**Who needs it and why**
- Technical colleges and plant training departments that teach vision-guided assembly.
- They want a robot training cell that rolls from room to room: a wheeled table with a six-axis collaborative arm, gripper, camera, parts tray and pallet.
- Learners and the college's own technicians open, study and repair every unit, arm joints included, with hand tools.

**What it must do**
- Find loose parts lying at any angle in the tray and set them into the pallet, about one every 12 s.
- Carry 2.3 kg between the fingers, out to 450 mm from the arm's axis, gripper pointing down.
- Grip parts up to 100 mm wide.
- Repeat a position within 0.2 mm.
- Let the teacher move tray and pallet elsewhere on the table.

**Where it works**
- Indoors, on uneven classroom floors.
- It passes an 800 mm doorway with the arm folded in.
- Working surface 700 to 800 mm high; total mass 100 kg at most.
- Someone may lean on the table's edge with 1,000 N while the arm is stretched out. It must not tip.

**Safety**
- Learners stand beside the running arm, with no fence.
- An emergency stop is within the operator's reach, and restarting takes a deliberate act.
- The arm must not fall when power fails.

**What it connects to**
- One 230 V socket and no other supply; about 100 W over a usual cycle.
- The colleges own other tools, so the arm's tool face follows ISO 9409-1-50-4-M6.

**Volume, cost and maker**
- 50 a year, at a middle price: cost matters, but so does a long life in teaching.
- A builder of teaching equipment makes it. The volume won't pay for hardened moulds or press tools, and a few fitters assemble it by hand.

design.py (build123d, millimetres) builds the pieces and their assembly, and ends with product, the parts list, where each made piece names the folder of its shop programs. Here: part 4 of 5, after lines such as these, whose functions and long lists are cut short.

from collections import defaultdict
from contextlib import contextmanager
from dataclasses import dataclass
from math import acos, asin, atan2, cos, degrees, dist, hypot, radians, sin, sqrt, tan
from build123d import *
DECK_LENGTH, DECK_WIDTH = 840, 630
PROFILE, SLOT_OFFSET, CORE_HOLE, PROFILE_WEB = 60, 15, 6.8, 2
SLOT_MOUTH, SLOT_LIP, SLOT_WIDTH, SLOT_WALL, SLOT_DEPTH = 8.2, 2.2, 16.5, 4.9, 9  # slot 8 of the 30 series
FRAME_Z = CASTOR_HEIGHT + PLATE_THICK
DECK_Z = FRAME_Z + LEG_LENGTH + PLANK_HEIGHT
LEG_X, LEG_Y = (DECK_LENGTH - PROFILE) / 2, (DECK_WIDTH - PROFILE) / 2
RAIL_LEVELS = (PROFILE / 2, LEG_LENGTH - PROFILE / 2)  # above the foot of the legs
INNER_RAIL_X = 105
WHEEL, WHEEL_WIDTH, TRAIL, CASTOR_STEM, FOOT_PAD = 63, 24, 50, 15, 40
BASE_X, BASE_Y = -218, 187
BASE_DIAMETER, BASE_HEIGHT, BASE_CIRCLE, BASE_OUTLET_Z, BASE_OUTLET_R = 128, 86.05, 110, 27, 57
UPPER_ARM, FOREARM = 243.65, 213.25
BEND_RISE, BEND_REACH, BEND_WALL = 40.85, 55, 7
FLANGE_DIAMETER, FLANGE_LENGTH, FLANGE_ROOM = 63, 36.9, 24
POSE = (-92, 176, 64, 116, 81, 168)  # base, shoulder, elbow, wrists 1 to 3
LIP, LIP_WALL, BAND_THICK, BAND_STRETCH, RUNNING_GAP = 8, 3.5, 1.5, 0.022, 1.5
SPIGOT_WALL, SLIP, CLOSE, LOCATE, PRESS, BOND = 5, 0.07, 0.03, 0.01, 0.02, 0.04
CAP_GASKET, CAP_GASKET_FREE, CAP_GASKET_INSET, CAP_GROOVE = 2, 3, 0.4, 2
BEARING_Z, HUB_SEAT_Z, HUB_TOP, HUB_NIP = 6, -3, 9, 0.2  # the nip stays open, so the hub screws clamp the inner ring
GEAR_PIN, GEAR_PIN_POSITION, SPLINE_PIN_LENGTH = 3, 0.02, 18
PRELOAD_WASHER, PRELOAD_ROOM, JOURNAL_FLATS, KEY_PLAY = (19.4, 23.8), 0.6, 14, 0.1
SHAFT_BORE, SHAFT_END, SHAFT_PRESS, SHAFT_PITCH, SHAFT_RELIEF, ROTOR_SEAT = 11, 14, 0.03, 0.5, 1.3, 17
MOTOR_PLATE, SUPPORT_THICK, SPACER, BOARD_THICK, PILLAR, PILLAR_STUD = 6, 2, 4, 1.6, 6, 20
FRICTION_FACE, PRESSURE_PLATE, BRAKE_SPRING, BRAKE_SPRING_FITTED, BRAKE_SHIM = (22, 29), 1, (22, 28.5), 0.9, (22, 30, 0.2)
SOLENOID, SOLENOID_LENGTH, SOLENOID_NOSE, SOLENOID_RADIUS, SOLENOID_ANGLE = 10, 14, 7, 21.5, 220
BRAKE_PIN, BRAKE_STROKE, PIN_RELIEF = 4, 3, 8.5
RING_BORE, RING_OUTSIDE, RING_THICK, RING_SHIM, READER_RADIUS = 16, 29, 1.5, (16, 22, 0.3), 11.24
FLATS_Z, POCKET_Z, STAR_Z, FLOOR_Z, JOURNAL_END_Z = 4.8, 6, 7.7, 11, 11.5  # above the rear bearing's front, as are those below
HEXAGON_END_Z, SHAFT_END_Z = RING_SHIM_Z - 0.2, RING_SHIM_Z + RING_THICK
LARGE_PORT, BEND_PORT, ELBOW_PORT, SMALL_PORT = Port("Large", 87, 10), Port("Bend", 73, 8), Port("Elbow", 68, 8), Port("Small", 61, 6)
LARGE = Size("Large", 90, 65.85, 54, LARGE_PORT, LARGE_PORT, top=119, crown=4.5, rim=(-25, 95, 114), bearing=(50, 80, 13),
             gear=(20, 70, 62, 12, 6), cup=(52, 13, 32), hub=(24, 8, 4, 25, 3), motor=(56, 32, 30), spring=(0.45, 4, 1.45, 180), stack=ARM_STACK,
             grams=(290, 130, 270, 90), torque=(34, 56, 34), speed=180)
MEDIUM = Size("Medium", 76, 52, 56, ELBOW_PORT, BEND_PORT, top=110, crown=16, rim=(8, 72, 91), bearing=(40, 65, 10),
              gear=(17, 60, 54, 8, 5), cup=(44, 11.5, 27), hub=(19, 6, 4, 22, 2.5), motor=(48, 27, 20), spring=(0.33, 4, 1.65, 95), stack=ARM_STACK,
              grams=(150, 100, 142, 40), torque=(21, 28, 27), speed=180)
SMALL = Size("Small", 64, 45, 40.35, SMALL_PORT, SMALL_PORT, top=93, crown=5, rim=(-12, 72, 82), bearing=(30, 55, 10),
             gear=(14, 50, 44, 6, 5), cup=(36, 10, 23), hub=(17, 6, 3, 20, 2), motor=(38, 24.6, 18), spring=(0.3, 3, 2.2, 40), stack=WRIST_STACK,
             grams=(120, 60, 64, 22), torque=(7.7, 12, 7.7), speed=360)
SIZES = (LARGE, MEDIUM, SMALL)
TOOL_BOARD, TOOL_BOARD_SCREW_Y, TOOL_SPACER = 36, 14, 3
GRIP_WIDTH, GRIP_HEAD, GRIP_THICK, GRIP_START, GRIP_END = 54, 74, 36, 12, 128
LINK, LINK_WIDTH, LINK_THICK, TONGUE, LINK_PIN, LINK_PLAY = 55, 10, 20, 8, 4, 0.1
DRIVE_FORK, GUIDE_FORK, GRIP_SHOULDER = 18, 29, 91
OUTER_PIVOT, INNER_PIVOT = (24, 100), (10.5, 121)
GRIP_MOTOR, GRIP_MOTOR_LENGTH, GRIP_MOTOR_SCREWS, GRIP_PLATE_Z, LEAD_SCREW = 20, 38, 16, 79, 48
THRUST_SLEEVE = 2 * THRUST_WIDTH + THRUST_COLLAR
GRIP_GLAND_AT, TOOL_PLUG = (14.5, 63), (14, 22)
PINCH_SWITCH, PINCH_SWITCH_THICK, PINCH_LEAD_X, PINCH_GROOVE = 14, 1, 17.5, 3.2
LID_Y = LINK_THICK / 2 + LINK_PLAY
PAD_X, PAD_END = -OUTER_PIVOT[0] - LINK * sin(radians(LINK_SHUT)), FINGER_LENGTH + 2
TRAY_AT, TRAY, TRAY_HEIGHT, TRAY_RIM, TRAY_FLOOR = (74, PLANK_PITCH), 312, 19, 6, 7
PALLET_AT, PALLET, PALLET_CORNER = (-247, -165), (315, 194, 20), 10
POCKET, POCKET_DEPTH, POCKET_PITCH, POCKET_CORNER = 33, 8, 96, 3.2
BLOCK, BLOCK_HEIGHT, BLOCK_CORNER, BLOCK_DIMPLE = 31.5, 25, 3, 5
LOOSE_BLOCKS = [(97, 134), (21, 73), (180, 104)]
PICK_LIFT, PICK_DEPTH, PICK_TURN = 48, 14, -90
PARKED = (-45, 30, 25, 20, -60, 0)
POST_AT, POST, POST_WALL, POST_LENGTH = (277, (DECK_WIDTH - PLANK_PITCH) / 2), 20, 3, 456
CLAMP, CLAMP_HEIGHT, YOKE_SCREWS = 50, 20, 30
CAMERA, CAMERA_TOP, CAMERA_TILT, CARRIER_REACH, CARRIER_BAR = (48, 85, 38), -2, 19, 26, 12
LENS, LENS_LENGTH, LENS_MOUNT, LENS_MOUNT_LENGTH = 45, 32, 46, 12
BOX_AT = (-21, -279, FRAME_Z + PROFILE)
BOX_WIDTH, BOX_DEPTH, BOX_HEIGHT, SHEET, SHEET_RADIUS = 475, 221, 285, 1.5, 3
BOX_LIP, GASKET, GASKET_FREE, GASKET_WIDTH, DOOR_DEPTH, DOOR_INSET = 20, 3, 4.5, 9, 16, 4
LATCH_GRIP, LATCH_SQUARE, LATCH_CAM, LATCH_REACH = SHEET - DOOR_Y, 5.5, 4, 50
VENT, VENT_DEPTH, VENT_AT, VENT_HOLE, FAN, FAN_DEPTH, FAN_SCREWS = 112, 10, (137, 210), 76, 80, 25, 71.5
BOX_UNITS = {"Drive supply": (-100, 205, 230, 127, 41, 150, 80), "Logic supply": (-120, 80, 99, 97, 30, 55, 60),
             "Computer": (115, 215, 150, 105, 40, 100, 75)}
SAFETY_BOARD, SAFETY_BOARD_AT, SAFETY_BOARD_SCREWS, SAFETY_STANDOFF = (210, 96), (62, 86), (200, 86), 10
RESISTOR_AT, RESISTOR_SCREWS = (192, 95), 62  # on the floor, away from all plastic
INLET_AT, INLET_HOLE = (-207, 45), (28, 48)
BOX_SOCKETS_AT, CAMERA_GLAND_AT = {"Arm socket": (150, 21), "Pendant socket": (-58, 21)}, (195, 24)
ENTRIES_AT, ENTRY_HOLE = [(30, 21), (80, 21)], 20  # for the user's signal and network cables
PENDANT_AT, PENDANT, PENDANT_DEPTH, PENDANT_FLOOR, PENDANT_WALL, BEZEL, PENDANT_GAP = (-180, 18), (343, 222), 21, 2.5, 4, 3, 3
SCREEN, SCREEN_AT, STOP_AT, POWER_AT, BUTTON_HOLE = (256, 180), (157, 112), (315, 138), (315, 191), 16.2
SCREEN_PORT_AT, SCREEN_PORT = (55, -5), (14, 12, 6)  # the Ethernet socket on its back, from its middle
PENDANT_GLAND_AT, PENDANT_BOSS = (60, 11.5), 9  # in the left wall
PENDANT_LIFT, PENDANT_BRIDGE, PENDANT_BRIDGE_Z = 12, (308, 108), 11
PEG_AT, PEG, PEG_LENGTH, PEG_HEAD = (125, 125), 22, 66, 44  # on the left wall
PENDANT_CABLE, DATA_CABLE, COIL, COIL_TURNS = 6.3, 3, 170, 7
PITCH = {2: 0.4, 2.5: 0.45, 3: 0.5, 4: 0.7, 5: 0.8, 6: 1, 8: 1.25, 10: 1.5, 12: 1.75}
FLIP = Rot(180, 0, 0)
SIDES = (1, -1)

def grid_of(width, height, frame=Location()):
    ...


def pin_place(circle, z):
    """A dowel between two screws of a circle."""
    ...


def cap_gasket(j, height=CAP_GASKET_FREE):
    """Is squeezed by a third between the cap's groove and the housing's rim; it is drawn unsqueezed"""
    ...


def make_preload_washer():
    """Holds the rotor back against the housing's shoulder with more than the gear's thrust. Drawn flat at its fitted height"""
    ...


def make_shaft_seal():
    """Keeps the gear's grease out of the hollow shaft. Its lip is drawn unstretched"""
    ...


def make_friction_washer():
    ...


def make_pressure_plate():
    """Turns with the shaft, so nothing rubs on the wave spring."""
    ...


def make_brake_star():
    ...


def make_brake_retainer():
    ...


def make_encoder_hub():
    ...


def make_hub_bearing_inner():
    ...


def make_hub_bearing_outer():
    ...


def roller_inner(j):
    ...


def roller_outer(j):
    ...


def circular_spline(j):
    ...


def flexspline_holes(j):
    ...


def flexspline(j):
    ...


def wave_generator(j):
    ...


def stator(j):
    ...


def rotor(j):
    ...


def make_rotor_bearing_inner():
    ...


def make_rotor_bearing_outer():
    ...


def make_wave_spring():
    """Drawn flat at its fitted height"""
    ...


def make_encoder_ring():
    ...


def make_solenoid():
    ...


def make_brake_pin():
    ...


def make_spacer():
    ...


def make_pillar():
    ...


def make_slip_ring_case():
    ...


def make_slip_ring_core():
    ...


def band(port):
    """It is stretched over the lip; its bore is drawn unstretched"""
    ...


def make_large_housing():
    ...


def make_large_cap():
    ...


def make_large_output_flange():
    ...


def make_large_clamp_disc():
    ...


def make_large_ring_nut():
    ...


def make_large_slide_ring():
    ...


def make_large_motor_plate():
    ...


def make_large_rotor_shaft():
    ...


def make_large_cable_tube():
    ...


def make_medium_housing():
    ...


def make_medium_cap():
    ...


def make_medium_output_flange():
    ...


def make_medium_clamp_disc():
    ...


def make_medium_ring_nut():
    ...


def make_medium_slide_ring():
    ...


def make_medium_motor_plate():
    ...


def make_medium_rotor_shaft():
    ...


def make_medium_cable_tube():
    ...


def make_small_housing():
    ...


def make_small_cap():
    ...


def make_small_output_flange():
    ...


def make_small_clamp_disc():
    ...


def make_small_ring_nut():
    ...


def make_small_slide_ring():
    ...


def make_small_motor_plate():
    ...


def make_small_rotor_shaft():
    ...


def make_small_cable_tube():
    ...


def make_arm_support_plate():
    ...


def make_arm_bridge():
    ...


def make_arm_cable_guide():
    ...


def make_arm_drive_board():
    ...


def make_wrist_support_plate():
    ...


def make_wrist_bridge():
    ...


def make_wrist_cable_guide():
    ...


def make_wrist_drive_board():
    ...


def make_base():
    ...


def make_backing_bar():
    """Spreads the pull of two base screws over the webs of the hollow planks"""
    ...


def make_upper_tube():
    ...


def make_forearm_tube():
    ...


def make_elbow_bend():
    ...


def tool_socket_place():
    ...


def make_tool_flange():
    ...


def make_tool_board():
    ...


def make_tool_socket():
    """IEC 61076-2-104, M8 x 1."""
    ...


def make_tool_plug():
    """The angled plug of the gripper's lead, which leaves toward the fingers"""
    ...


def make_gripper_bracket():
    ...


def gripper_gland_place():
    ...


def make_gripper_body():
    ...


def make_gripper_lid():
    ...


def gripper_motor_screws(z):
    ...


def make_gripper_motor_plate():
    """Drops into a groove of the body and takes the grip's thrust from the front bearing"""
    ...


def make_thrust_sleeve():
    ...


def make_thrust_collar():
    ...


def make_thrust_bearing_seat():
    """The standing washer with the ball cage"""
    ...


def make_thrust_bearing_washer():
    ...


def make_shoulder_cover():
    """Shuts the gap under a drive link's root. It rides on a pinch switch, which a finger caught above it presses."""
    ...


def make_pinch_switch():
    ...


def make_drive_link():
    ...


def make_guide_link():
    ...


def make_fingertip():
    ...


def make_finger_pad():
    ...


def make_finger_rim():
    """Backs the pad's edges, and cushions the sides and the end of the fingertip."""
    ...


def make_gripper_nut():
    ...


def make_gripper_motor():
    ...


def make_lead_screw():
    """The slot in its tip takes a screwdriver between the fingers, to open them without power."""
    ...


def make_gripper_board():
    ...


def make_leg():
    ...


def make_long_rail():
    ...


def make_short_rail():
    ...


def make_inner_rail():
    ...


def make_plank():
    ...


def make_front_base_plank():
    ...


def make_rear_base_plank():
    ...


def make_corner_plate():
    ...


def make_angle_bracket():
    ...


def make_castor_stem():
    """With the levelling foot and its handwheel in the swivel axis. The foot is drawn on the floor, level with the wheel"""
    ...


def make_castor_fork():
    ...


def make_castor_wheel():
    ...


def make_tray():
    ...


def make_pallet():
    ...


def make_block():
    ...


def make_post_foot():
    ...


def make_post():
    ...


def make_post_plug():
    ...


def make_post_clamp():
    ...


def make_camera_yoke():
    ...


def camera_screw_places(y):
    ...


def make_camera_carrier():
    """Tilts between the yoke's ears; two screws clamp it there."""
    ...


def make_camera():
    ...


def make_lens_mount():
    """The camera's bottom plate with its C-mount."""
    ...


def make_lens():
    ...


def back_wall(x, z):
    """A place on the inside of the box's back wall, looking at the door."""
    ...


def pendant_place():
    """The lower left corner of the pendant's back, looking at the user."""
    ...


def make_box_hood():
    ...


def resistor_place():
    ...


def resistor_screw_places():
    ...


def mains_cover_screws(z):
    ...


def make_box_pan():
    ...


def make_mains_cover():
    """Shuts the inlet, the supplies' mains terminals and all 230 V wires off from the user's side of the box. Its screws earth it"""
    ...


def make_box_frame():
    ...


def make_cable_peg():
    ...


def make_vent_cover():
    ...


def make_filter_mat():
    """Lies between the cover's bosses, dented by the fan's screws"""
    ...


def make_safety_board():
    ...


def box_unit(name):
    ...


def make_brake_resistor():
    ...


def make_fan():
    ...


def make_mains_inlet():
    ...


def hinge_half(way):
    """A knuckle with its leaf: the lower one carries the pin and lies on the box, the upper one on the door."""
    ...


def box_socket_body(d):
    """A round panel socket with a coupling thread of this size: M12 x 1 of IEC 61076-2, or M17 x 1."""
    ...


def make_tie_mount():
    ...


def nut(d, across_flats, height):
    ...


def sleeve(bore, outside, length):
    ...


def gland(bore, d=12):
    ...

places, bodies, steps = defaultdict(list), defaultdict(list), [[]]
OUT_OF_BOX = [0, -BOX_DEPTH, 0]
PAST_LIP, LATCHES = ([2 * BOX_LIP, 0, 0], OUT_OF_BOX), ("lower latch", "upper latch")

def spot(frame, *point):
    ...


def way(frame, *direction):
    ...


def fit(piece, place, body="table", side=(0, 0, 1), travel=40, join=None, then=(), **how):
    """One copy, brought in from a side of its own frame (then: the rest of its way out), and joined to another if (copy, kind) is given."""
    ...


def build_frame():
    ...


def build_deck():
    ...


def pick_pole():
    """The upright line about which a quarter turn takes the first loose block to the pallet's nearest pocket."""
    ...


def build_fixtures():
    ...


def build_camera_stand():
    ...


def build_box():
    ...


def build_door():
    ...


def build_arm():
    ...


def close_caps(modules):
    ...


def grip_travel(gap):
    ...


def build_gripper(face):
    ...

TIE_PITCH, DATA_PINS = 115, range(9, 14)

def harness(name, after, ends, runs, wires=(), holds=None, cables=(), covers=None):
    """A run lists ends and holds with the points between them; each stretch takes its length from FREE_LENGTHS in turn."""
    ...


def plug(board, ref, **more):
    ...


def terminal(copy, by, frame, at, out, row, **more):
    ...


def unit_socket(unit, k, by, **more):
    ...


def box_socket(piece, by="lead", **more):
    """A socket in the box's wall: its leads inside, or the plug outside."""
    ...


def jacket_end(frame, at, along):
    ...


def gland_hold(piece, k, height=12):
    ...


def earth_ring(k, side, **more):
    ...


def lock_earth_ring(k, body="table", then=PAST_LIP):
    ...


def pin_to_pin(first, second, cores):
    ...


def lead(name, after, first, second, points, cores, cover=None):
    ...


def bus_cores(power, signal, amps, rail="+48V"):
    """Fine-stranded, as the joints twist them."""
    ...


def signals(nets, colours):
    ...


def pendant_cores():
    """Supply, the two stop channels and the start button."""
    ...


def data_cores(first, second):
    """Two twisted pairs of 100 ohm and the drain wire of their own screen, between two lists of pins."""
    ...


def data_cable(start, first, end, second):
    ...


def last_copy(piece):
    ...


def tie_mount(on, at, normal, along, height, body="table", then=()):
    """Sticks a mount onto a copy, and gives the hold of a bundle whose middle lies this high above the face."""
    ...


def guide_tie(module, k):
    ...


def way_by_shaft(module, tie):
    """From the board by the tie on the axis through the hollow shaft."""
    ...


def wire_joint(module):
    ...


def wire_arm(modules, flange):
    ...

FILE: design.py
def wire_gripper(flange):
    face, board = flange * Pos(0, 0, FLANGE_LENGTH), "Gripper board-1"
    inlet, (height, reach) = face * gripper_gland_place(), TOOL_PLUG
    cores = [("+24V", 5, "grey", 0.5), ("GND", 8, "red", 0.5), ("A", 1, "white", 0.05), ("B", 2, "brown", 0.05)]
    harness("Gripper", "@gripper drive",
            {"plug": terminal("Tool socket-1", "M8 8", flange * tool_socket_place(), (-reach, 0, height), (-1, 0, 0), (0, 1, 0), drawn="Tool plug-1", after="Tool plug-1"),
             "strip": jacket_end(inlet, (0, 0, -5), (0, 0, -1)) | {"body": "hand"}, "board": plug(board, "J1", fitted_in_place=True)},
            [["plug", spot(face, 38, -18, 24), spot(face, 20, -44, 42), "gland", "strip", spot(face, 15, 2, 56), "board"]],
            pin_to_pin("strip", "board", [(net, f"AWG26 {colour}", amps) for net, _, colour, amps in cores]), {"gland": gland_hold("Gripper gland", 1, 8)},
            [{"kind": "4x0.14 cable", "d": 3.9, "from": "plug", "to": "strip",
              "cores": [[net, str(pin), str(k), colour, amps] for k, (net, pin, colour, amps) in enumerate(cores, 1)]}])
    colours, back = ("red", "black", "orange", "grey", "white", "blue"), GRIP_PLATE_Z - THRUST_SLEEVE - GRIP_MOTOR_LENGTH
    lead("Gripper motor", "@gripper drive", terminal("Gripper motor-1", "lead", face, (-5, 3, back), (0, 0, -1), (0, 1, 0), pitch=0.9),
         plug(board, "J2"), [spot(face, -10, 4, back - 7), spot(face, -15, 4, back + 5)],
         [(net, f"AWG28 PTFE {colour}", 0.5 if net[0] == "M" else 0.02) for net, colour in zip(("M1", "M2", "+3V3", "GND", "EA", "EB"), colours)])
    sides, y, edge = dict(zip(("right", "left"), SIDES)), LID_Y - PINCH_GROOVE / 2, GRIP_HEAD / 2 - 0.5 - PINCH_SWITCH
    switches = {name: terminal(f"Pinch switch-{k}", "lead", face, (side * edge, y - 1, GRIP_SHOULDER + PINCH_SWITCH_THICK / 2),
                               (-0.8 * side, 0, -0.6), (0, 1, 0), pitch=0.8) for k, (name, side) in enumerate(sides.items(), 1)}
    grooves = {f"{name} groove": {"by": "glue", "on": "Gripper body-1", "at": spot(face, side * PINCH_LEAD_X, y - 0.8, GRIP_PLATE_Z - 2), "along": way(face)}
               for name, side in sides.items()}
    harness("Pinch switches", "Pinch switch-2", switches | {"board": plug(board, "J3")},
            [["right", "right groove", spot(face, 12, 10, 68), spot(face, 0, 12.5, 64), "fork"], ["left", "left groove", "fork"],
             ["fork", spot(face, -17, 6, 38), "board"]],
            [[net, f"{name}.{k}", f"board.{first + k}", f"AWG30 PTFE {colour}", 0.01] for name, first in (("right", 0), ("left", 3))
             for k, (net, colour) in enumerate((("PINCH", "yellow"), ("GND", "black")), 1)],
            grooves | {"fork": {"at": spot(face, -16, 9, 54), "along": way(face)}})


def wire_box():
    box, board = Pos(BOX_AT), "Safety board-1"
    wall = box * back_wall(0, 0)
    along = lambda *points: [spot(wall, *p) for p in points]
    strip = lambda unit, k: unit_socket(unit, k, "ferrule", pitch=8)
    mains, earthed = [("L", "1 mm2 brown", 2.7), ("N", "1 mm2 blue", 2.7)], ("inlet", "drive", "logic")
    fork = tie_mount("Box hood-1", spot(wall, SHEET - BOX_WIDTH / 2, 84, 62), (1, 0, 0), (0, 0, 1), 8, then=PAST_LIP)
    harness("Mains", fork["tie"],
            {"inlet": terminal("Mains inlet-1", "spade 4.8", wall, (*INLET_AT, 22 - SHEET), (0, 0, 1), (0, 1, 0), pitch=10), "drive": strip("Drive supply", 0),
             "logic": strip("Logic supply", 0), **{f"{end} earth": earth_ring(k, 1) for k, end in enumerate(earthed)}},
            [["inlet", *along((-212, 52, 60)), "fork"], ["fork", *along((-208, 110, 52)), "drive"], ["fork", *along((-212, 100, 42)), "logic"],
             ["inlet earth", *along((-200, 102, 18), (-224, 68, 40)), "fork"], ["drive earth", *along((-194, 114, 12)), "drive"], ["logic earth", "logic"]],
            pin_to_pin("inlet", "drive", mains) + pin_to_pin("drive", "logic", [(net, wire, 0.4) for net, wire, _ in mains])
            + [["PE", f"{end} earth.1", f"{end}.3", "1 mm2 green-yellow"] for end in earthed],
            {"fork": fork})
    lead("Drive supply", board, strip("Drive supply", 1), plug(board, "J1"), along((-8, 120, 55)), [("+48V_IN", "1.5 mm2 red", 6), ("GND", "1.5 mm2 black", 6)])
    lead("Logic supply", board, strip("Logic supply", 1), plug(board, "J2"), along((-54, 78, 45)),
         [("LOGIC", "0.75 mm2 orange", 2.6), ("GND", "0.75 mm2 black", 2.6)])
    lead("Computer", board, plug(board, "J5"), unit_socket("Computer", 0, "pluggable 3.81 5"), along((45, 132, 52)),
         [("LOGIC", "0.75 mm2 orange", 1.7), ("GND", "0.75 mm2 black", 1.7), *signals("A B POWER", "white grey violet")], "twisted")
    lead("Arm socket", board, plug(board, "J3"), box_socket("Arm socket", pitch=3), along((147, 32, 52)), bus_cores(18, 20, 5), "twisted")
    lead("Stop links", board, plug(board, "J8", keyed="coding pins"), plug(board, "J9", keyed="coding pins"), along((-10, 70, 44)),
         [(nets, "AWG22 yellow", 0.05) for nets in ("STOP1>EXT1", "STOP2>EXT2", "SAFE>GUARD1", "GND>GUARD2")])
    floor = tie_mount("Box pan-1", spot(wall, -10, SHEET, 75), (0, 0, 1), (1, 0, 0), 6.8, then=[OUT_OF_BOX])
    harness("Pendant socket", floor["tie"],
            {"socket": box_socket("Pendant socket", pitch=1.2), "board": plug(board, "J6"), "computer": unit_socket("Computer", 2, "RJ45")},
            [["socket", *along((-52, 28, 42), (-30, 40, 54)), "board"], ["socket", *along((-50, 16, 50)), "floor", *along((50, 35, 74), (88, 100, 52)), "computer"]],
            pin_to_pin("socket", "board", pendant_cores()), {"floor": floor}, [data_cable("socket", DATA_PINS, "computer", (1, 2, 3, 6, "shell"))])
    resistor = terminal("Brake resistor-1", "lead", box * resistor_place(), (RESISTOR_SCREWS / 2 - 6, 0, 12), (1, 0, 0), (0, 1, 0), pitch=4)
    harness("Braking resistor", board, {"a": plug(board, "J4"), "b": resistor}, [["a", *along((170, 72, 62), (190, 35, 68)), "b"]],
            [[net, f"a.{pin}", f"b.{k}", "AWG20 silicone white", amps]
             for k, (net, pin, amps) in enumerate((("+48V", 1, 2.5), ("DUMP", 2, 2.5), ("EXT1", 4, 0.05), ("COOL", 5, 0.05)), 1)])
    fan = terminal("Fan-1", "lead", box, (BOX_WIDTH / 2 - FAN_DEPTH / 2, VENT_AT[0] + 20, VENT_AT[1] - FAN / 2), (0, 0, -1), (0, 1, 0), pitch=1.5)
    lead("Fan", board, plug(board, "J7"), fan, along((165, 124, 48), (215, 140, 60)), [("PANEL", "AWG24 red", 0.1), ("GND", "AWG24 black", 0.1)])
    for k in range(4):  # the door strap's nut is done up last, with the door hung and open
        lock_earth_ring(k)
    fit("Mains cover", box, side=(0, -1, 0), travel=70, then=[[2 * BOX_LIP, 0, 0], [0, 0, 2 * BOX_LIP], OUT_OF_BOX])
    for place in mains_cover_screws(2 * SHEET):
        fit("Button screw M4x6", box * place, then=PAST_LIP)


def wire_door_strap():
    harness("Door strap", last_copy("Nut M4"), {"door": earth_ring(4, -1), "box": earth_ring(3, -1, after="@door")},
            [["door", spot(Pos(BOX_AT), -198, 15, 240), spot(Pos(BOX_AT), -205, 55, 205), "box"]], [["PE", "door.1", "box.1", "1 mm2 flex green-yellow"]])
    lock_earth_ring(4, "door", then=())


def wire_pendant(ties):
    """The hybrid cable plugs into the back of the box, and hangs in a coil on the peg. Its data pairs keep their screen and sheath up to the last plug."""
    box, shell = Pos(BOX_AT), "Pendant shell-1"
    back, left, pitch = box * pendant_place(), -BOX_WIDTH / 2, PENDANT_CABLE + 1.2
    bridge = spot(back, *PENDANT_BRIDGE, PENDANT_BRIDGE_Z + 2.6)
    holds = {"gland": gland_hold("Gland", 2), "first": ties[0], "second": ties[1], "fork": {"tie": shell, "at": bridge, "along": way(back, 0, 1, 0)}}
    middle = PEG_AT[1] + (PEG + PENDANT_CABLE - COIL) / 2 + 0.5
    coil = [spot(box, left - 7 - pitch * k / 12, PEG_AT[0] - COIL / 2 * sin(radians(30 * k)), middle - COIL / 2 * cos(radians(30 * k)))
            for k in range(12 * COIL_TURNS + 1)]
    button = lambda name, at: terminal(f"{name} button-1", "solder", back, (*at, PENDANT_DEPTH + BEZEL - 12), (0, 0, -1), (1, 0, 0), pitch=3.5, after="Screen-1")
    screen = terminal("Screen-1", "JST GH 2", back, (SCREEN_AT[0] + SCREEN[0] / 2 + 4, 160, PENDANT_DEPTH - 4), (1, 0, 0), (0, 1, 0), after="Screen-1")
    targets = [f"{end}.{k}" for end, pins in (("screen", "12"), ("stop", "1234"), ("power", "12")) for k in pins]
    data = terminal("Screen-1", "JST GH 5", back * Pos(SCREEN_AT), (*SCREEN_PORT_AT, PENDANT_DEPTH - 8 - SCREEN_PORT[2] / 2), (-1, 0, 0), (0, 1, 0),
                    after="Screen-1", fitted_in_place=True)
    harness("Pendant", "@pendant",
            {"box": box_socket("Pendant socket", "M17 17"), "strip": jacket_end(back, (PENDANT_BOSS + 5, *PENDANT_GLAND_AT), (1, 0, 0)) | {"body": "door"},
             "screen": screen | {"fitted_in_place": True}, "data": data, "stop": button("Stop", STOP_AT), "power": button("Power", POWER_AT)},
            [["box", spot(box, -110, 330, 16), spot(box, -205, 315, 0), spot(box, left - 6, 215, -22), *coil, spot(box, left - 68, 40, 0),
              spot(box, left - 45, -24, 62), "gland", "strip", spot(back, 35, PENDANT_GLAND_AT[0], 8), "first", "second", spot(back, 295, 72, 9), "fork"],
             ["fork", spot(back, 301, 140, 10), "screen"], ["fork", spot(back, 314, 128, 5), "stop"],
             ["fork", spot(back, 330, 140, 8), spot(back, 318, 180, 5), "power"], ["first", spot(back, 145, 85, 7), spot(back, 170, 115, 8), "data"]],
            [[net, f"strip.{k}", target, wire, amps] for k, ((net, wire, amps), target) in enumerate(zip(pendant_cores(), targets), 1)],
            {name: hold | {"after": ties[-1]["tie"]} for name, hold in holds.items()},
            [{"kind": "13x0.14 screened hybrid data cable: 8 cores, and two twisted pairs in a screen with drain wire",
              "d": PENDANT_CABLE, "from": "box", "to": "strip",
              "cores": [[net, str(k), str(k), wire.split()[-1], amps] for k, (net, wire, amps) in enumerate(pendant_cores(), 1)] + data_cores(DATA_PINS, DATA_PINS)},
             data_cable("strip", DATA_PINS, "data", range(1, 6))])


def wire_table(base_joint, camera):
    """Arm cable and camera lead share the way from the box along the rails and up the rear left leg."""
    wall, base, post = Pos(BOX_AT) * back_wall(0, 0), Pos(BASE_X, BASE_Y, DECK_Z), Pos(*POST_AT, DECK_Z)
    shelf, high, rear, leg = FRAME_Z + PROFILE, FRAME_Z + RAIL_LEVELS[1], DECK_WIDTH / 2, PROFILE / 2 - LEG_X
    x, y, z = (1, 0, 0), (0, 1, 0), (0, 0, 1)
    trunk = [tie_mount("Inner rail-2", (INNER_RAIL_X, 75, shelf), z, (-0.6, 0.8, 0), 10), tie_mount("Inner rail-1", (-INNER_RAIL_X, 220, shelf), z, y, 10)]
    trunk += [tie_mount("Long rail-2", (at, LEG_Y, shelf), z, x, 10) for at in (-175, -280)]
    trunk += [tie_mount("Leg-4", (leg, LEG_Y, 240 + k * TIE_PITCH), x, z, 10) for k in range(4)] + [tie_mount("Long rail-4", (-285, rear, high), y, x, 10)]
    branch = [tie_mount("Long rail-4", (-175 + 100 * k, rear, high), y, x, 7.2) for k in range(5)]
    behind = post * Rot(0, 0, 135) * Pos(POST / 2 + 2.2, 0)
    branch += [{"tie": "Post-1", "at": spot(behind, 0, 0, at), "along": list(z)} for at in range(75, POST_LENGTH - CLAMP, TIE_PITCH + 30)]
    trunk, branch = ({f"{name} {k}": hold for k, hold in enumerate(holds, 1)} for name, holds in (("trunk", trunk), ("branch", branch)))
    others = {"box gland": gland_hold("Small gland", 1), "base gland": gland_hold("Gland", 1),
              "wall": tie_mount("Box pan-1", spot(wall, 186, 92, 0), (0, -1, 0), z, 7.2, then=[OUT_OF_BOX]),
              "axis": guide_tie(base_joint, 0)}
    ends = {"box": box_socket("Arm socket", "M12 power 4"), "strip": jacket_end(base, (0, 28, BASE_OUTLET_Z), (0, -1, 0)),
            "drive": plug(base_joint.board, "J2", fitted_in_place=True, keyed="length"), "computer": unit_socket("Computer", 1, "RJ45", fitted_in_place=True),
            "camera": terminal("Camera-1", "lead", camera, (0, -CARRIER_REACH, CAMERA_TOP + 14 - CAMERA[2]), y, x)}
    top = post * Pos(0, 0, POST_LENGTH)
    runs = [["box", "trunk 1", [0, 135, shelf + 10], *list(trunk)[1:-1], [leg + 22, rear + 10, high - 38], list(trunk)[-1],
             [BASE_X - 10, rear + 22, DECK_Z - 12], "base gland", "strip", spot(base, 0, 3, 50), *way_by_shaft(base_joint, "axis")[::-1], "drive"],
            ["computer", "wall", spot(wall, CAMERA_GLAND_AT[0], 48, 36), "box gland", "trunk 1"],
            [list(trunk)[-1], *list(branch)[:5], spot(post, -12, 34, 0), spot(post, -9, 24, 38), *list(branch)[5:],
             spot(top, -14, -30, -38), spot(top, -3, -54, 0), "camera"]]
    cores = bus_cores(20, 20, 5)
    harness("Table", last_copy("Tie mount"), ends, runs, pin_to_pin("strip", "drive", cores), trunk | branch | others,
            [{"kind": "4x0.5 screened robot cable", "d": 6.4, "from": "box", "to": "strip",
              "cores": [[net, str(k), str(k), wire.split()[-1], amps] for k, (net, wire, amps) in enumerate(cores, 1)]},
             {"kind": "Cat6", "d": 3.8, "from": "computer", "to": "camera", "amps": 0.1}])


def wire_up(modules, flange, camera):
    for module in modules:
        wire_joint(module)
    wire_arm(modules, flange)
    wire_gripper(flange)
    wire_box()
    wire_table(modules[0], camera)


# ======== Parts list ========

def thread(male, d, start, end, pitch=None):
    return {"male": male, "d": d, "pitch": pitch or PITCH[d], "from": [0, 0, start], "to": [0, 0, end]}


def tapped(frames, d, depth):
    return [{"male": False, "d": d, "pitch": PITCH[d], "from": spot(p), "to": spot(p, 0, 0, -depth)} for p in frames]


def bought(name, finish, grams, material="steel", threads=()):
    return {"bought": name, "finish": finish, "material": material, "grams": round(grams, 1), **({"threads": list(threads)} if threads else {})}


def dowel_tolerances():
    """The gear's two dowels each go in together with a close pilot, so their reamed holes are held to that pilot"""
    held = lambda circle, z, d: {"features": [{"at": spot(pin_place(circle, z)), "d": d, "position": GEAR_PIN_POSITION}]}
    pieces, tight, free = {}, GEAR_PIN - PRESS, GEAR_PIN + CLOSE
    for j in SIZES:
        bore, shoulder = j.gear[1] / 2, j.plate_z + MOTOR_PLATE
        pieces |= {f"{j.name} housing": held(j.gear[2], shoulder + 2, tight) | {"datums": [[0, bore - 1, shoulder], [0, bore, j.spline_z]]},
                   f"{j.name} motor plate": held(j.gear[2], shoulder - 2, free),
                   f"{j.name} clamp disc": held(j.hub[0], HUB_TOP + 2, tight),
                   f"{j.name} output flange": held(j.hub[0], HUB_TOP - 2, free)}
    return pieces


def made_pieces():
    sized = lambda *names: [f"{j.name} {name}" for j in SIZES for name in names]
    families = [
        ("aluminium 6063-T6", "#b9bac2 anodised aluminium", ["Leg", "Long rail", "Short rail", "Inner rail"]),
        ("aluminium 6063-T6", "#d8d9dc anodised aluminium", ["Plank", "Front base plank", "Rear base plank"]),
        ("aluminium A356", "#68686c paint", sized("housing")),
        ("aluminium A356", "#b0b0b5 paint", ["Elbow bend"]),
        ("aluminium 6061-T6", "#8a8c92 anodised aluminium", ["Base", "Post foot", "Post clamp", "Camera carrier", "Gripper bracket"]),
        ("aluminium 6061-T6", "#9c9fb8 anodised aluminium", ["Tool flange"]),
        ("aluminium 6061-T6", "#747474 anodised aluminium", ["Tray"]),
        ("aluminium 6061-T6", "#cfd0d6 anodised aluminium", ["Upper tube", "Forearm tube", "Gripper body", "Gripper lid", "Drive link", "Guide link", "Fingertip"]),
        ("aluminium 6061-T6", "aluminium", ["Encoder hub", "Pendant stud", "Cable peg", "Thrust sleeve", *sized("motor plate")]),
        ("aluminium 7075-T6", "aluminium", sized("output flange")),
        ("aluminium 5052-H32", "aluminium", ["Arm bridge", "Wrist bridge"]),
        ("aluminium 5052-H32", "#606066 paint", ["Pendant bezel", "Camera yoke"]),
        ("steel C45", "blackened steel", ["Brake retainer", "Thrust collar", *sized("clamp disc", "ring nut")]),
        ("alloy steel 42CrMo4", "blackened steel", sized("rotor shaft")),
        ("stainless spring steel 301", "stainless steel", ["Brake star"]),
        ("stainless steel 304", "stainless steel", ["Arm support plate", "Wrist support plate", "Gripper motor plate", *sized("cable tube")]),
        ("mild steel S235", "#26262e paint", ["Corner plate", "Backing bar"]),
        ("mild steel S235", "#505055 paint", ["Post"]),
        ("steel DC01", "#808086 paint", ["Box hood", "Box pan", "Box frame"]),
        ("steel DC01", "#3e3e40 paint", ["Door"]),
        ("galvanised steel DX51D", "zinc steel", ["Mains cover"]),
        ("brass C360", "brass", ["Friction washer", "Gripper nut"]),
        ("brass C260", "brass", ["Pressure plate"]),
        ("acetal (POM)", "#b9b90f plastic", ["Pallet"]),
        ("acetal (POM)", "#1616d2 plastic", ["Block"]),
        ("ABS", "#2ec27e plastic", ["Pendant shell"]),
        ("acetal (POM)", "#505054 plastic", sized("slide ring")),
        ("PA12", "#3aaed2 plastic", sized("cap")),
        ("PA12", "#45454c plastic", ["Vent cover", "Arm cable guide", "Wrist cable guide"]),
        ("PA12", "#242426 plastic", ["Shoulder cover"]),
        ("rubber NBR", "black rubber", ["Finger pad", "Finger rim"]),
        ("foam", "black foam", ["Door gasket"]),
        ("FR4", "green", ["Arm drive board", "Wrist drive board", "Tool board", "Gripper board", "Safety board"]),
    ]
    pieces = {name: {"folder": name.lower().replace(" ", "_"), "material": material, "finish": finish} for material, finish, names in families for name in names}
    for j in SIZES:
        pieces[f"{j.name} housing"]["threads"] = [thread(False, j.nut, RUNNING_GAP, BEARING_Z, 1)]
        pieces[f"{j.name} ring nut"]["threads"] = [thread(True, j.nut, RUNNING_GAP, BEARING_Z, 1)]
        pieces[f"{j.name} rotor shaft"]["threads"] = [thread(True, SHAFT_END, j.rear_z + JOURNAL_END_Z + SHAFT_RELIEF, j.rear_z + SHAFT_END_Z, SHAFT_PITCH)]
    pieces["Brake retainer"]["threads"] = [thread(False, SHAFT_END, JOURNAL_END_Z, SHAFT_END_Z, SHAFT_PITCH)]
    return pieces

def bought_pieces():
    castor = "levelling castor 63 mm with stem M10 x 15, 150 kg, its foot in the swivel axis with 6 mm of travel up and down"
    camera = "smart camera, 1/1.8 inch sensor with its long side across the housing, C-mount, PoE 48 V 5 W, with lead"
    solenoid = f"pull solenoid 10 x 14, 12 V 1 W, with return spring and a {BRAKE_PIN} mm locking pin of 52 HRC"
    slip_ring = "capsule slip ring 7.9 mm, 4 ways, 48 V 2 A"
    gear_motor = "planetary gear motor 20 mm, 24 V 12 W, 300 rpm, with encoder and M6 lead screw, ordered with plain cross-drilled shank and slotted tip"
    hinge, latch = "weld-on lift-off hinge 50 mm", "quarter-turn cam latch 16 mm"
    rotor_bearing, hub_bearing = "sealed ball bearing 6802-2RS, 15 x 24 x 5", "shielded ball bearing 6702-ZZ, 15 x 21 x 4"
    thrust = "thrust ball bearing F6-12M, 6 x 12 x 4.5, 2.2 kN static"
    pieces = {
        "Angle bracket": bought("angle bracket 30 x 30, slot 8", "aluminium", 18, "aluminium A380"),
        "Castor stem": bought(castor, "zinc steel", 290, threads=[thread(True, 10, 0, CASTOR_STEM)]),
        "Castor fork": bought(castor, "zinc steel", 210),
        "Castor wheel": bought(castor, "#85858c plastic", 100, "TPU"),
        "Rotor bearing inner": bought(rotor_bearing, "steel", 2.8),
        "Rotor bearing outer": bought(rotor_bearing, "steel", 4.4),
        "Hub bearing inner": bought(hub_bearing, "steel", 1.4),
        "Hub bearing outer": bought(hub_bearing, "steel", 2.2),
        "Thrust bearing seat": bought(thrust, "steel", 1.4),
        "Thrust bearing washer": bought(thrust, "steel", 0.8),
        "Shaft seal": bought("shaft sealing ring G 10 x 14 x 3", "black rubber", 0.5, "rubber NBR"),
        "Encoder ring": bought("axial nonius encoder ring 16 x 29 x 1.5, 32 pole pairs outside and 31 inside, on a steel back",
                               "#303030 plastic", 3.6, "ferrite"),
        "Brake solenoid": bought(solenoid, "zinc steel", 6, threads=[thread(True, SOLENOID_NOSE, 0, -SUPPORT_THICK, 0.5)]),
        "Brake pin": bought(solenoid, "steel", 1.6),
        "Preload washer": bought("wave spring washer {} x {} x 0.3, 4 waves, free height 1.35, 70 N at {}".format(*PRELOAD_WASHER, PRELOAD_ROOM),
                                 "blackened steel", 0.4, "spring steel"),
        "Brake shim": bought("shim washer DIN 988 {} x {} x {}, chosen from 0.1 to 0.3".format(*BRAKE_SHIM), "steel", 0.5),
        "Ring shim": bought("shim washer DIN 988 {} x {} x {}, chosen from 0.1 to 0.5".format(*RING_SHIM), "steel", 0.4),
        "Spacer": bought("spacer 2.7 x 5 x 4", "brass", 0.5, "brass"),
        "Short spacer": bought("spacer 2.7 x 5 x 3", "brass", 0.4, "brass"),
        "Pillar": bought(f"hexagon pillar M2.5 x {PILLAR}, stud {PILLAR_STUD}", "zinc steel", 1.4,
                         threads=[thread(True, 2.5, 0, -PILLAR_STUD), thread(False, 2.5, PILLAR, PILLAR - 4.2)]),
        "Slip ring case": bought(slip_ring, "black plastic", 2, "ABS"),
        "Slip ring core": bought(slip_ring, "black plastic", 0.5, "ABS"),
        "Tool socket": bought("M8 panel socket, 8 pins, 30 V 1.5 A", "nickel", 4, "brass", [thread(True, 8, 0, -4, 0.5), thread(True, 8, 2, 7, 1)]),
        "Tool plug": bought("M8 angled plug, 8 pins, 30 V 1.5 A", "#55555a plastic", 5, "TPU", [thread(False, 8, 2.5, 7, 1)]),
        "Arm socket": bought("M12 power panel socket, T-coded, 4 pins, 63 V 12 A, with leads", "nickel", 18, "brass", [thread(True, 16, 0, -9, 1)]),
        "Pendant socket": bought("M17 hybrid panel socket, 17 pins, 50 V 3 A, with leads and a screened Cat5e tail", "nickel", 26, "brass",
                                 [thread(True, 16, 0, -9, 1)]),
        "Gripper gland": bought("cable gland M8 x 1.25 for 3 to 5 mm", "grey plastic", 2, "PA6", [thread(True, 8, 0, -4)]),
        "Gripper motor": bought(gear_motor, "steel", 62, threads=tapped(gripper_motor_screws(0), 2, 5)),
        "Lead screw": bought(gear_motor, "steel", 11, threads=[thread(True, 6, THRUST_SLEEVE + 1, LEAD_SCREW)]),
        "Pinch switch": bought(f"self-adhesive membrane switch {PINCH_SWITCH} x {LINK_THICK - 1}, 1 NO, closes at 4 N, 24 V 50 mA, with leads",
                               "black plastic", 0.4, "PET"),
        "Camera": bought(camera, "#77777c paint", 190, "aluminium", tapped(camera_screw_places(-CARRIER_REACH), 4, 8)),
        "Lens mount": bought(camera, "#b89a10 paint", 25, "aluminium", [thread(False, 25.4, -LENS_MOUNT_LENGTH, -6, 0.794)]),
        "Lens": bought("C-mount lens 3.5 mm with cover", "black paint", 80, "aluminium", [thread(True, 25.4, 0, 4, 0.794)]),  # takes in the whole tray
        "Screen": bought("open-frame 12 inch touch panel computer with Ethernet, 24 V 12 W", "#3a3a3c plastic", 580, "glass"),
        "Stop button": bought("emergency stop button 16 mm, 2 NC, 24 V 1 A", "#d01010 plastic", 18, "PA6", [thread(True, 16, 0, -10, 1)]),
        "Power button": bought("push button 16 mm, 1 NO, 24 V 1 A", "#3c4048 plastic", 8, "PA6", [thread(True, 16, 0, -10, 1)]),
        "Panel nut": bought("panel nut M16 x 1", "nickel", 3, "brass", [thread(False, 16, 0, 3, 1)]),
        "Brake resistor": bought("aluminium-clad braking resistor 8.2 ohm 50 W with 85 C thermal switch, NC", "aluminium", 75, "aluminium",
                                 tapped([p * FLIP for p in resistor_screw_places()], 4, 6)),
        "Fan": bought("fan 80 x 25, 24 V 2 W", "black plastic", 80, "PBT-GF30"),
        "Filter mat": bought("filter mat, class G2, 8 mm", "black foam", 1.5, "foam"),
        "Mains inlet": bought("IEC C14 snap-in inlet with switch and 6.3 A fuse, 250 V", "black plastic", 30, "PA6 V0"),
        "Hinge pin half": bought(hinge, "#808086 paint", 20, "mild steel S235"),
        "Hinge socket half": bought(hinge, "#3e3e40 paint", 15, "mild steel S235"),
        "Latch case": bought(latch, "chrome", 16, "zinc", [thread(True, 16, 0, -12, 1)]),
        "Latch spindle": bought(latch, "zinc steel", 11, threads=[thread(False, 4, 0.2 - LATCH_GRIP - LATCH_CAM, 10 - LATCH_GRIP - LATCH_CAM)]),
        "Latch cam": bought(f"cam {LATCH_REACH} mm for a quarter-turn latch", "zinc steel", 28),
        "Grommet": bought(f"membrane grommet for a {ENTRY_HOLE} mm hole", "black rubber", 1.5, "rubber"),
        "Small gland": bought("cable gland M12 x 1.5 for 2 to 5 mm", "grey plastic", 5, "PA6", [thread(True, 12, 0, -8, 1.5)]),
        "Post plug": bought(f"ribbed plug for tube {POST} x {POST_WALL}", "#505055 plastic", 2, "LDPE"),
        "Tie mount": bought("self-adhesive cable tie mount 13 x 13", "black plastic", 0.8, "PA6"),
        "Contact washer M6": bought("toothed contact washer M6, 6.4 x 14", "zinc steel", 1.5, "spring steel"),
        "Wide washer M5": bought("washer ISO 7093 M5", "stainless steel", 1.5),
    }
    for name, rating, grams in (("Drive supply", "enclosed power supply 100-240 V to 48 V 500 W", 1300),
                                ("Logic supply", "enclosed power supply 100-240 V to 12 V 75 W", 300),
                                ("Computer", "fanless computer 12 V 20 W with RS-485, USB and three Ethernet ports, one with PoE", 750)):
        pieces[name] = bought(rating, "aluminium", grams, "aluminium", tapped(grid_of(*BOX_UNITS[name][-2:], FLIP), 4, 6))
    for d in (4, 6):
        pieces[f"Slot nut M{d}"] = bought(f"hammer nut M{d}, slot 8", "zinc steel", 4, threads=[thread(False, d, -0.6, -SLOT_WALL - 2)])
    for port in (LARGE_PORT, BEND_PORT, ELBOW_PORT, SMALL_PORT):
        pieces[f"{port.name} band"] = bought(f"flat sealing band {port.lip} x {LIP} x {BAND_THICK}", "black rubber", port.lip / 22, "rubber NBR")
    for j in SIZES:
        roller = "sealed crossed roller bearing CRBH {0}{2} UU, {0} x {1} x {2}".format(*j.bearing)
        gear = (f"strain wave reducer set, size {j.gear[0]}, 1:100, short cup, {j.torque[2]} N m average load, "
                f"ordered with tapped boss, dowel holes and a long hub, bore {SHAFT_END} H6")
        motor = f"frameless servo motor {j.motor[0]} x {j.motor[2]}, 48 V, {j.torque[0] / 70:.2f} N m rated, {j.torque[1] / 70:.2f} N m peak"
        spring = "wave spring washer {} x {} x {}, {} waves, free height {}, {} N at {}".format(*BRAKE_SPRING, *j.spring, BRAKE_SPRING_FITTED)
        pieces |= {
            f"{j.name} roller inner": bought(roller, "steel", 0.4 * j.grams[0]),
            f"{j.name} roller outer": bought(roller, "steel", 0.6 * j.grams[0]),
            f"{j.name} circular spline": bought(gear, "steel", 0.42 * j.grams[1]),
            f"{j.name} flexspline": bought(gear, "steel", 0.23 * j.grams[1], threads=tapped(flexspline_holes(j).places, j.hub[2], flexspline_holes(j).depth)),
            f"{j.name} wave generator": bought(gear, "steel", 0.35 * j.grams[1]),
            f"{j.name} wave spring": bought(spring, "blackened steel", 2 * j.spring[0], "spring steel"),
            f"{j.name} cap gasket": bought(f"closed-cell EPDM foam cord {CAP_GASKET} x {CAP_GASKET_FREE}, cut to length", "black foam", j.barrel / 300, "foam"),
            f"{j.name} stator": bought(motor, "copper", j.grams[2]),
            f"{j.name} rotor": bought(motor, "nickel", j.grams[3]),
        }
    standard = {"Gland nut": "ISO4035 M12x1.5", "Nut M4": "ISO4032 M4", "Lock nut M4": "ISO10511 M4",
                "Gland": "GLAND M12", "Standoff": f"STANDOFF M3x{SAFETY_STANDOFF}", "Earth stud": "STUD M4x16", "Rubber foot": "FOOT 10x3"}
    series = {"Cap screw": "ISO4762", "Button screw": "ISO7380", "Sunk screw": "ISO10642", "Set screw": "ISO4026", "Clinch nut": "CLINCH", "Dowel": "ISO2338"}
    for name in places:
        kind, _, size = name.rpartition(" ")
        if name in standard or kind in series:
            pieces[name] = {"bought": standard.get(name) or f"{series[kind]} {size}"}
    return {name: piece for name, piece in pieces.items() if places[name]}


def tool_down(face, heading):
    """The six angles that put the tool face at this point, looking down, with the fingers opening along the heading."""
    wrist, hand = SMALL.port_z + SMALL.port_x, SMALL.port_z + FLANGE_LENGTH
    aside = LARGE.port_x + LARGE.port_z - MEDIUM.port_z - BEND_RISE + wrist
    x, y, rise = face - Vector(BASE_X, BASE_Y, DECK_Z + BASE_HEIGHT + LARGE.port_z - hand)
    swing, reach = degrees(atan2(y, x) + asin(aside / hypot(x, y))), sqrt(x ** 2 + y ** 2 - aside ** 2) - wrist
    corner = lambda a, b, opposite: degrees(acos((a ** 2 + b ** 2 - opposite ** 2) / (2 * a * b)))
    lift = degrees(atan2(rise, reach)) + corner(UPPER_ARM, hypot(rise, reach), FOREARM)
    elbow = corner(UPPER_ARM, FOREARM, hypot(rise, reach))
    return swing - 90, lift + 90, elbow, lift + elbow, 90, heading - swing


def pick_and_place():
    """The arm clears the view for the camera, takes a block from the tray, and sets it into the pallet."""
    axes, pole = ("base", "shoulder", "elbow", "wrist 1", "wrist 2", "wrist 3"), pick_pole()
    lying, tips = Pos(*LOOSE_BLOCKS[0], DECK_Z + TRAY_FLOOR), OUTER_PIVOT[1] + LINK + PAD_END - 1
    start, end = (0, 0), (PICK_TURN, PALLET[2] - POCKET_DEPTH - TRAY_FLOOR)

    def move(hand, load, gap, seconds, **how):
        turn, lift = hand
        block = pole * Rot(0, 0, turn) * pole.inverse() * lying * Pos(0, 0, lift)
        angles = tool_down(block.position + (0, 0, BLOCK_HEIGHT - PICK_DEPTH + tips), 90 + turn)
        values = {axis: round(angle - drawn, 2) for axis, angle, drawn in zip(axes, angles, POSE)} | {"grip": grip_travel(gap)}
        return {"move": values | dict(zip(("block.turn", "block.slide"), load)), "seconds": seconds, **how}

    path = [(0, PICK_LIFT / 2), *((PICK_TURN * k / 6, PICK_LIFT) for k in range(7)), (PICK_TURN, PICK_LIFT / 2), end]
    return [{"move": dict(zip(axes, PARKED)), "seconds": 1.4}, move((0, PICK_LIFT), start, 100, 1.8), move(start, start, 60, 1.4), move(start, start, BLOCK, 0.8),
            *(move(at, at, BLOCK, 0.25, steady=True) for at in path), move(end, end, 60, 0.8), move((PICK_TURN, PICK_LIFT), end, 100, 1.4)]


def copies(name, piece):
    return [place * piece for place in places[name]]


if __name__ == "__main__":
    build_frame()
    build_box()
    build_deck()
    build_fixtures()
    camera_frame = build_camera_stand()
    arm_modules, flange_frame = build_arm()
    tool_face = flange_frame * Pos(0, 0, FLANGE_LENGTH)
    build_gripper(tool_face)
    wire_up(arm_modules, flange_frame, camera_frame)
    close_caps(arm_modules)
    build_door()

    assembly = Compound(children=[
        *copies("Leg", make_leg()),  # Leg
        *copies("Long rail", make_long_rail()),  # Long rail
        *copies("Short rail", make_short_rail()),  # Short rail
        *copies("Inner rail", make_inner_rail()),  # Inner rail
        *copies("Angle bracket", make_angle_bracket()),  # Angle bracket
        *copies("Corner plate", make_corner_plate()),  # Corner plate
        *copies("Castor stem", make_castor_stem()),  # Castor stem
        *copies("Castor fork", make_castor_fork()),  # Castor fork
        *copies("Castor wheel", make_castor_wheel()),  # Castor wheel
        *copies("Box pan", make_box_pan()),  # Box pan
        *copies("Box hood", make_box_hood()),  # Box hood
        *copies("Box frame", make_box_frame()),  # Box frame
        *copies("Hinge pin half", hinge_half(-1)),  # Hinge pin half
        *copies("Standoff", sleeve(3, 4.2, SAFETY_STANDOFF)),  # Standoff
        *copies("Earth stud", sleeve(0, 4, 16)),  # Earth stud
        *copies("Mains inlet", make_mains_inlet()),  # Mains inlet
        *copies("Gland", gland(6.6)),  # Gland
        *copies("Gland nut", nut(12, 18, 6)),  # Gland nut
        *copies("Small gland", gland(3.9)),  # Small gland
        *copies("Arm socket", box_socket_body(12)),  # Arm socket
        *copies("Pendant socket", box_socket_body(17)),  # Pendant socket
        *copies("Cable peg", make_cable_peg()),  # Cable peg
        *copies("Filter mat", make_filter_mat()),  # Filter mat
        *copies("Vent cover", make_vent_cover()),  # Vent cover
        *copies("Fan", make_fan()),  # Fan
        *copies("Drive supply", box_unit("Drive supply")),  # Drive supply
        *copies("Logic supply", box_unit("Logic supply")),  # Logic supply
        *copies("Computer", box_unit("Computer")),  # Computer
        *copies("Brake resistor", make_brake_resistor()),  # Brake resistor
        *copies("Safety board", make_safety_board()),  # Safety board
        *copies("Mains cover", make_mains_cover()),  # Mains cover
        *copies("Plank", make_plank()),  # Plank
        *copies("Front base plank", make_front_base_plank()),  # Front base plank
        *copies("Rear base plank", make_rear_base_plank()),  # Rear base plank
        *copies("Tray", make_tray()),  # Tray
        *copies("Pallet", make_pallet()),  # Pallet
        *copies("Block", make_block()),  # Block
        *copies("Post foot", make_post_foot()),  # Post foot
        *copies("Post", make_post()),  # Post
        *copies("Post clamp", make_post_clamp()),  # Post clamp
        *copies("Post plug", make_post_plug()),  # Post plug
        *copies("Camera yoke", make_camera_yoke()),  # Camera yoke
        *copies("Camera", make_camera()),  # Camera
        *copies("Lens mount", make_lens_mount()),  # Lens mount
        *copies("Lens", make_lens()),  # Lens
        *copies("Camera carrier", make_camera_carrier()),  # Camera carrier
        *copies("Base", make_base()),  # Base
        *copies("Backing bar", make_backing_bar()),  # Backing bar
        *copies("Large housing", make_large_housing()),  # Large housing
        *copies("Large stator", stator(LARGE)),  # Large stator
        *copies("Large rotor shaft", make_large_rotor_shaft()),  # Large rotor shaft
        *copies("Large rotor", rotor(LARGE)),  # Large rotor
        *copies("Rotor bearing inner", make_rotor_bearing_inner()),  # Rotor bearing inner
        *copies("Rotor bearing outer", make_rotor_bearing_outer()),  # Rotor bearing outer
        *copies("Large motor plate", make_large_motor_plate()),  # Large motor plate
        *copies("Large wave generator", wave_generator(LARGE)),  # Large wave generator
        *copies("Shaft seal", make_shaft_seal()),  # Shaft seal
        *copies("Large circular spline", circular_spline(LARGE)),  # Large circular spline
        *copies("Large flexspline", flexspline(LARGE)),  # Large flexspline
        *copies("Large clamp disc", make_large_clamp_disc()),  # Large clamp disc
        *copies("Large roller inner", roller_inner(LARGE)),  # Large roller inner
        *copies("Large roller outer", roller_outer(LARGE)),  # Large roller outer
        *copies("Large ring nut", make_large_ring_nut()),  # Large ring nut
        *copies("Large output flange", make_large_output_flange()),  # Large output flange
        *copies("Large cable tube", make_large_cable_tube()),  # Large cable tube
        *copies("Large slide ring", make_large_slide_ring()),  # Large slide ring
        *copies("Friction washer", make_friction_washer()),  # Friction washer
        *copies("Brake star", make_brake_star()),  # Brake star
        *copies("Pressure plate", make_pressure_plate()),  # Pressure plate
        *copies("Preload washer", make_preload_washer()),  # Preload washer
        *copies("Brake shim", sleeve(*BRAKE_SHIM)),  # Brake shim
        *copies("Ring shim", sleeve(*RING_SHIM)),  # Ring shim
        *copies("Large wave spring", make_wave_spring()),  # Large wave spring
        *copies("Brake retainer", make_brake_retainer()),  # Brake retainer
        *copies("Encoder ring", make_encoder_ring()),  # Encoder ring
        *copies("Arm support plate", make_arm_support_plate()),  # Arm support plate
        *copies("Brake solenoid", make_solenoid()),  # Brake solenoid
        *copies("Brake pin", make_brake_pin()),  # Brake pin
        *copies("Spacer", make_spacer()),  # Spacer
        *copies("Arm drive board", make_arm_drive_board()),  # Arm drive board
        *copies("Pillar", make_pillar()),  # Pillar
        *copies("Encoder hub", make_encoder_hub()),  # Encoder hub
        *copies("Arm bridge", make_arm_bridge()),  # Arm bridge
        *copies("Hub bearing inner", make_hub_bearing_inner()),  # Hub bearing inner
        *copies("Hub bearing outer", make_hub_bearing_outer()),  # Hub bearing outer
        *copies("Arm cable guide", make_arm_cable_guide()),  # Arm cable guide
        *copies("Large band", band(LARGE_PORT)),  # Large band
        *copies("Upper tube", make_upper_tube()),  # Upper tube
        *copies("Medium housing", make_medium_housing()),  # Medium housing
        *copies("Medium stator", stator(MEDIUM)),  # Medium stator
        *copies("Medium rotor shaft", make_medium_rotor_shaft()),  # Medium rotor shaft
        *copies("Medium rotor", rotor(MEDIUM)),  # Medium rotor
        *copies("Medium motor plate", make_medium_motor_plate()),  # Medium motor plate
        *copies("Medium wave generator", wave_generator(MEDIUM)),  # Medium wave generator
        *copies("Medium circular spline", circular_spline(MEDIUM)),  # Medium circular spline
        *copies("Medium flexspline", flexspline(MEDIUM)),  # Medium flexspline
        *copies("Medium clamp disc", make_medium_clamp_disc()),  # Medium clamp disc
        *copies("Medium roller inner", roller_inner(MEDIUM)),  # Medium roller inner
        *copies("Medium roller outer", roller_outer(MEDIUM)),  # Medium roller outer
        *copies("Medium ring nut", make_medium_ring_nut()),  # Medium ring nut
        *copies("Medium output flange", make_medium_output_flange()),  # Medium output flange
        *copies("Medium cable tube", make_medium_cable_tube()),  # Medium cable tube
        *copies("Medium slide ring", make_medium_slide_ring()),  # Medium slide ring
        *copies("Medium wave spring", make_wave_spring()),  # Medium wave spring
        *copies("Elbow band", band(ELBOW_PORT)),  # Elbow band
        *copies("Elbow bend", make_elbow_bend()),  # Elbow bend
        *copies("Bend band", band(BEND_PORT)),  # Bend band
        *copies("Forearm tube", make_forearm_tube()),  # Forearm tube
        *copies("Small band", band(SMALL_PORT)),  # Small band
        *copies("Small housing", make_small_housing()),  # Small housing
        *copies("Small stator", stator(SMALL)),  # Small stator
        *copies("Small rotor shaft", make_small_rotor_shaft()),  # Small rotor shaft
        *copies("Small rotor", rotor(SMALL)),  # Small rotor
        *copies("Small motor plate", make_small_motor_plate()),  # Small motor plate
        *copies("Small wave generator", wave_generator(SMALL)),  # Small wave generator
        *copies("Small circular spline", circular_spline(SMALL)),  # Small circular spline
        *copies("Small flexspline", flexspline(SMALL)),  # Small flexspline
        *copies("Small clamp disc", make_small_clamp_disc()),  # Small clamp disc
        *copies("Small roller inner", roller_inner(SMALL)),  # Small roller inner
        *copies("Small roller outer", roller_outer(SMALL)),  # Small roller outer
        *copies("Small ring nut", make_small_ring_nut()),  # Small ring nut
        *copies("Small output flange", make_small_output_flange()),  # Small output flange
        *copies("Small cable tube", make_small_cable_tube()),  # Small cable tube
        *copies("Small slide ring", make_small_slide_ring()),  # Small slide ring
        *copies("Small wave spring", make_wave_spring()),  # Small wave spring
        *copies("Wrist support plate", make_wrist_support_plate()),  # Wrist support plate
        *copies("Wrist drive board", make_wrist_drive_board()),  # Wrist drive board
        *copies("Wrist bridge", make_wrist_bridge()),  # Wrist bridge
        *copies("Wrist cable guide", make_wrist_cable_guide()),  # Wrist cable guide
        *copies("Slip ring case", make_slip_ring_case()),  # Slip ring case
        *copies("Slip ring core", make_slip_ring_core()),  # Slip ring core
        *copies("Tool flange", make_tool_flange()),  # Tool flange
        *copies("Tool socket", make_tool_socket()),  # Tool socket
        *copies("Short spacer", sleeve(2.7, 5, TOOL_SPACER)),  # Short spacer
        *copies("Tool board", make_tool_board()),  # Tool board
        *copies("Tool plug", make_tool_plug()),  # Tool plug
        *copies("Gripper bracket", make_gripper_bracket()),  # Gripper bracket
        *copies("Gripper body", make_gripper_body()),  # Gripper body
        *copies("Gripper board", make_gripper_board()),  # Gripper board
        *copies("Gripper gland", gland(4, 8)),  # Gripper gland
        *copies("Gripper motor", make_gripper_motor()),  # Gripper motor
        *copies("Lead screw", make_lead_screw()),  # Lead screw
        *copies("Thrust bearing seat", make_thrust_bearing_seat()),  # Thrust bearing seat
        *copies("Thrust bearing washer", make_thrust_bearing_washer()),  # Thrust bearing washer
        *copies("Thrust collar", make_thrust_collar()),  # Thrust collar
        *copies("Thrust sleeve", make_thrust_sleeve()),  # Thrust sleeve
        *copies("Gripper motor plate", make_gripper_motor_plate()),  # Gripper motor plate
        *copies("Gripper nut", make_gripper_nut()),  # Gripper nut
        *copies("Fingertip", make_fingertip()),  # Fingertip
        *copies("Finger pad", make_finger_pad()),  # Finger pad
        *copies("Finger rim", make_finger_rim()),  # Finger rim
        *copies("Drive link", make_drive_link()),  # Drive link
        *copies("Guide link", make_guide_link()),  # Guide link
        *copies("Pinch switch", make_pinch_switch()),  # Pinch switch
        *copies("Shoulder cover", make_shoulder_cover()),  # Shoulder cover
        *copies("Gripper lid", make_gripper_lid()),  # Gripper lid
        *copies("Tie mount", make_tie_mount()),  # Tie mount
        *copies("Large cap", make_large_cap()),  # Large cap
        *copies("Medium cap", make_medium_cap()),  # Medium cap
        *copies("Small cap", make_small_cap()),  # Small cap
        *copies("Large cap gasket", cap_gasket(LARGE)),  # Large cap gasket
        *copies("Medium cap gasket", cap_gasket(MEDIUM)),  # Medium cap gasket
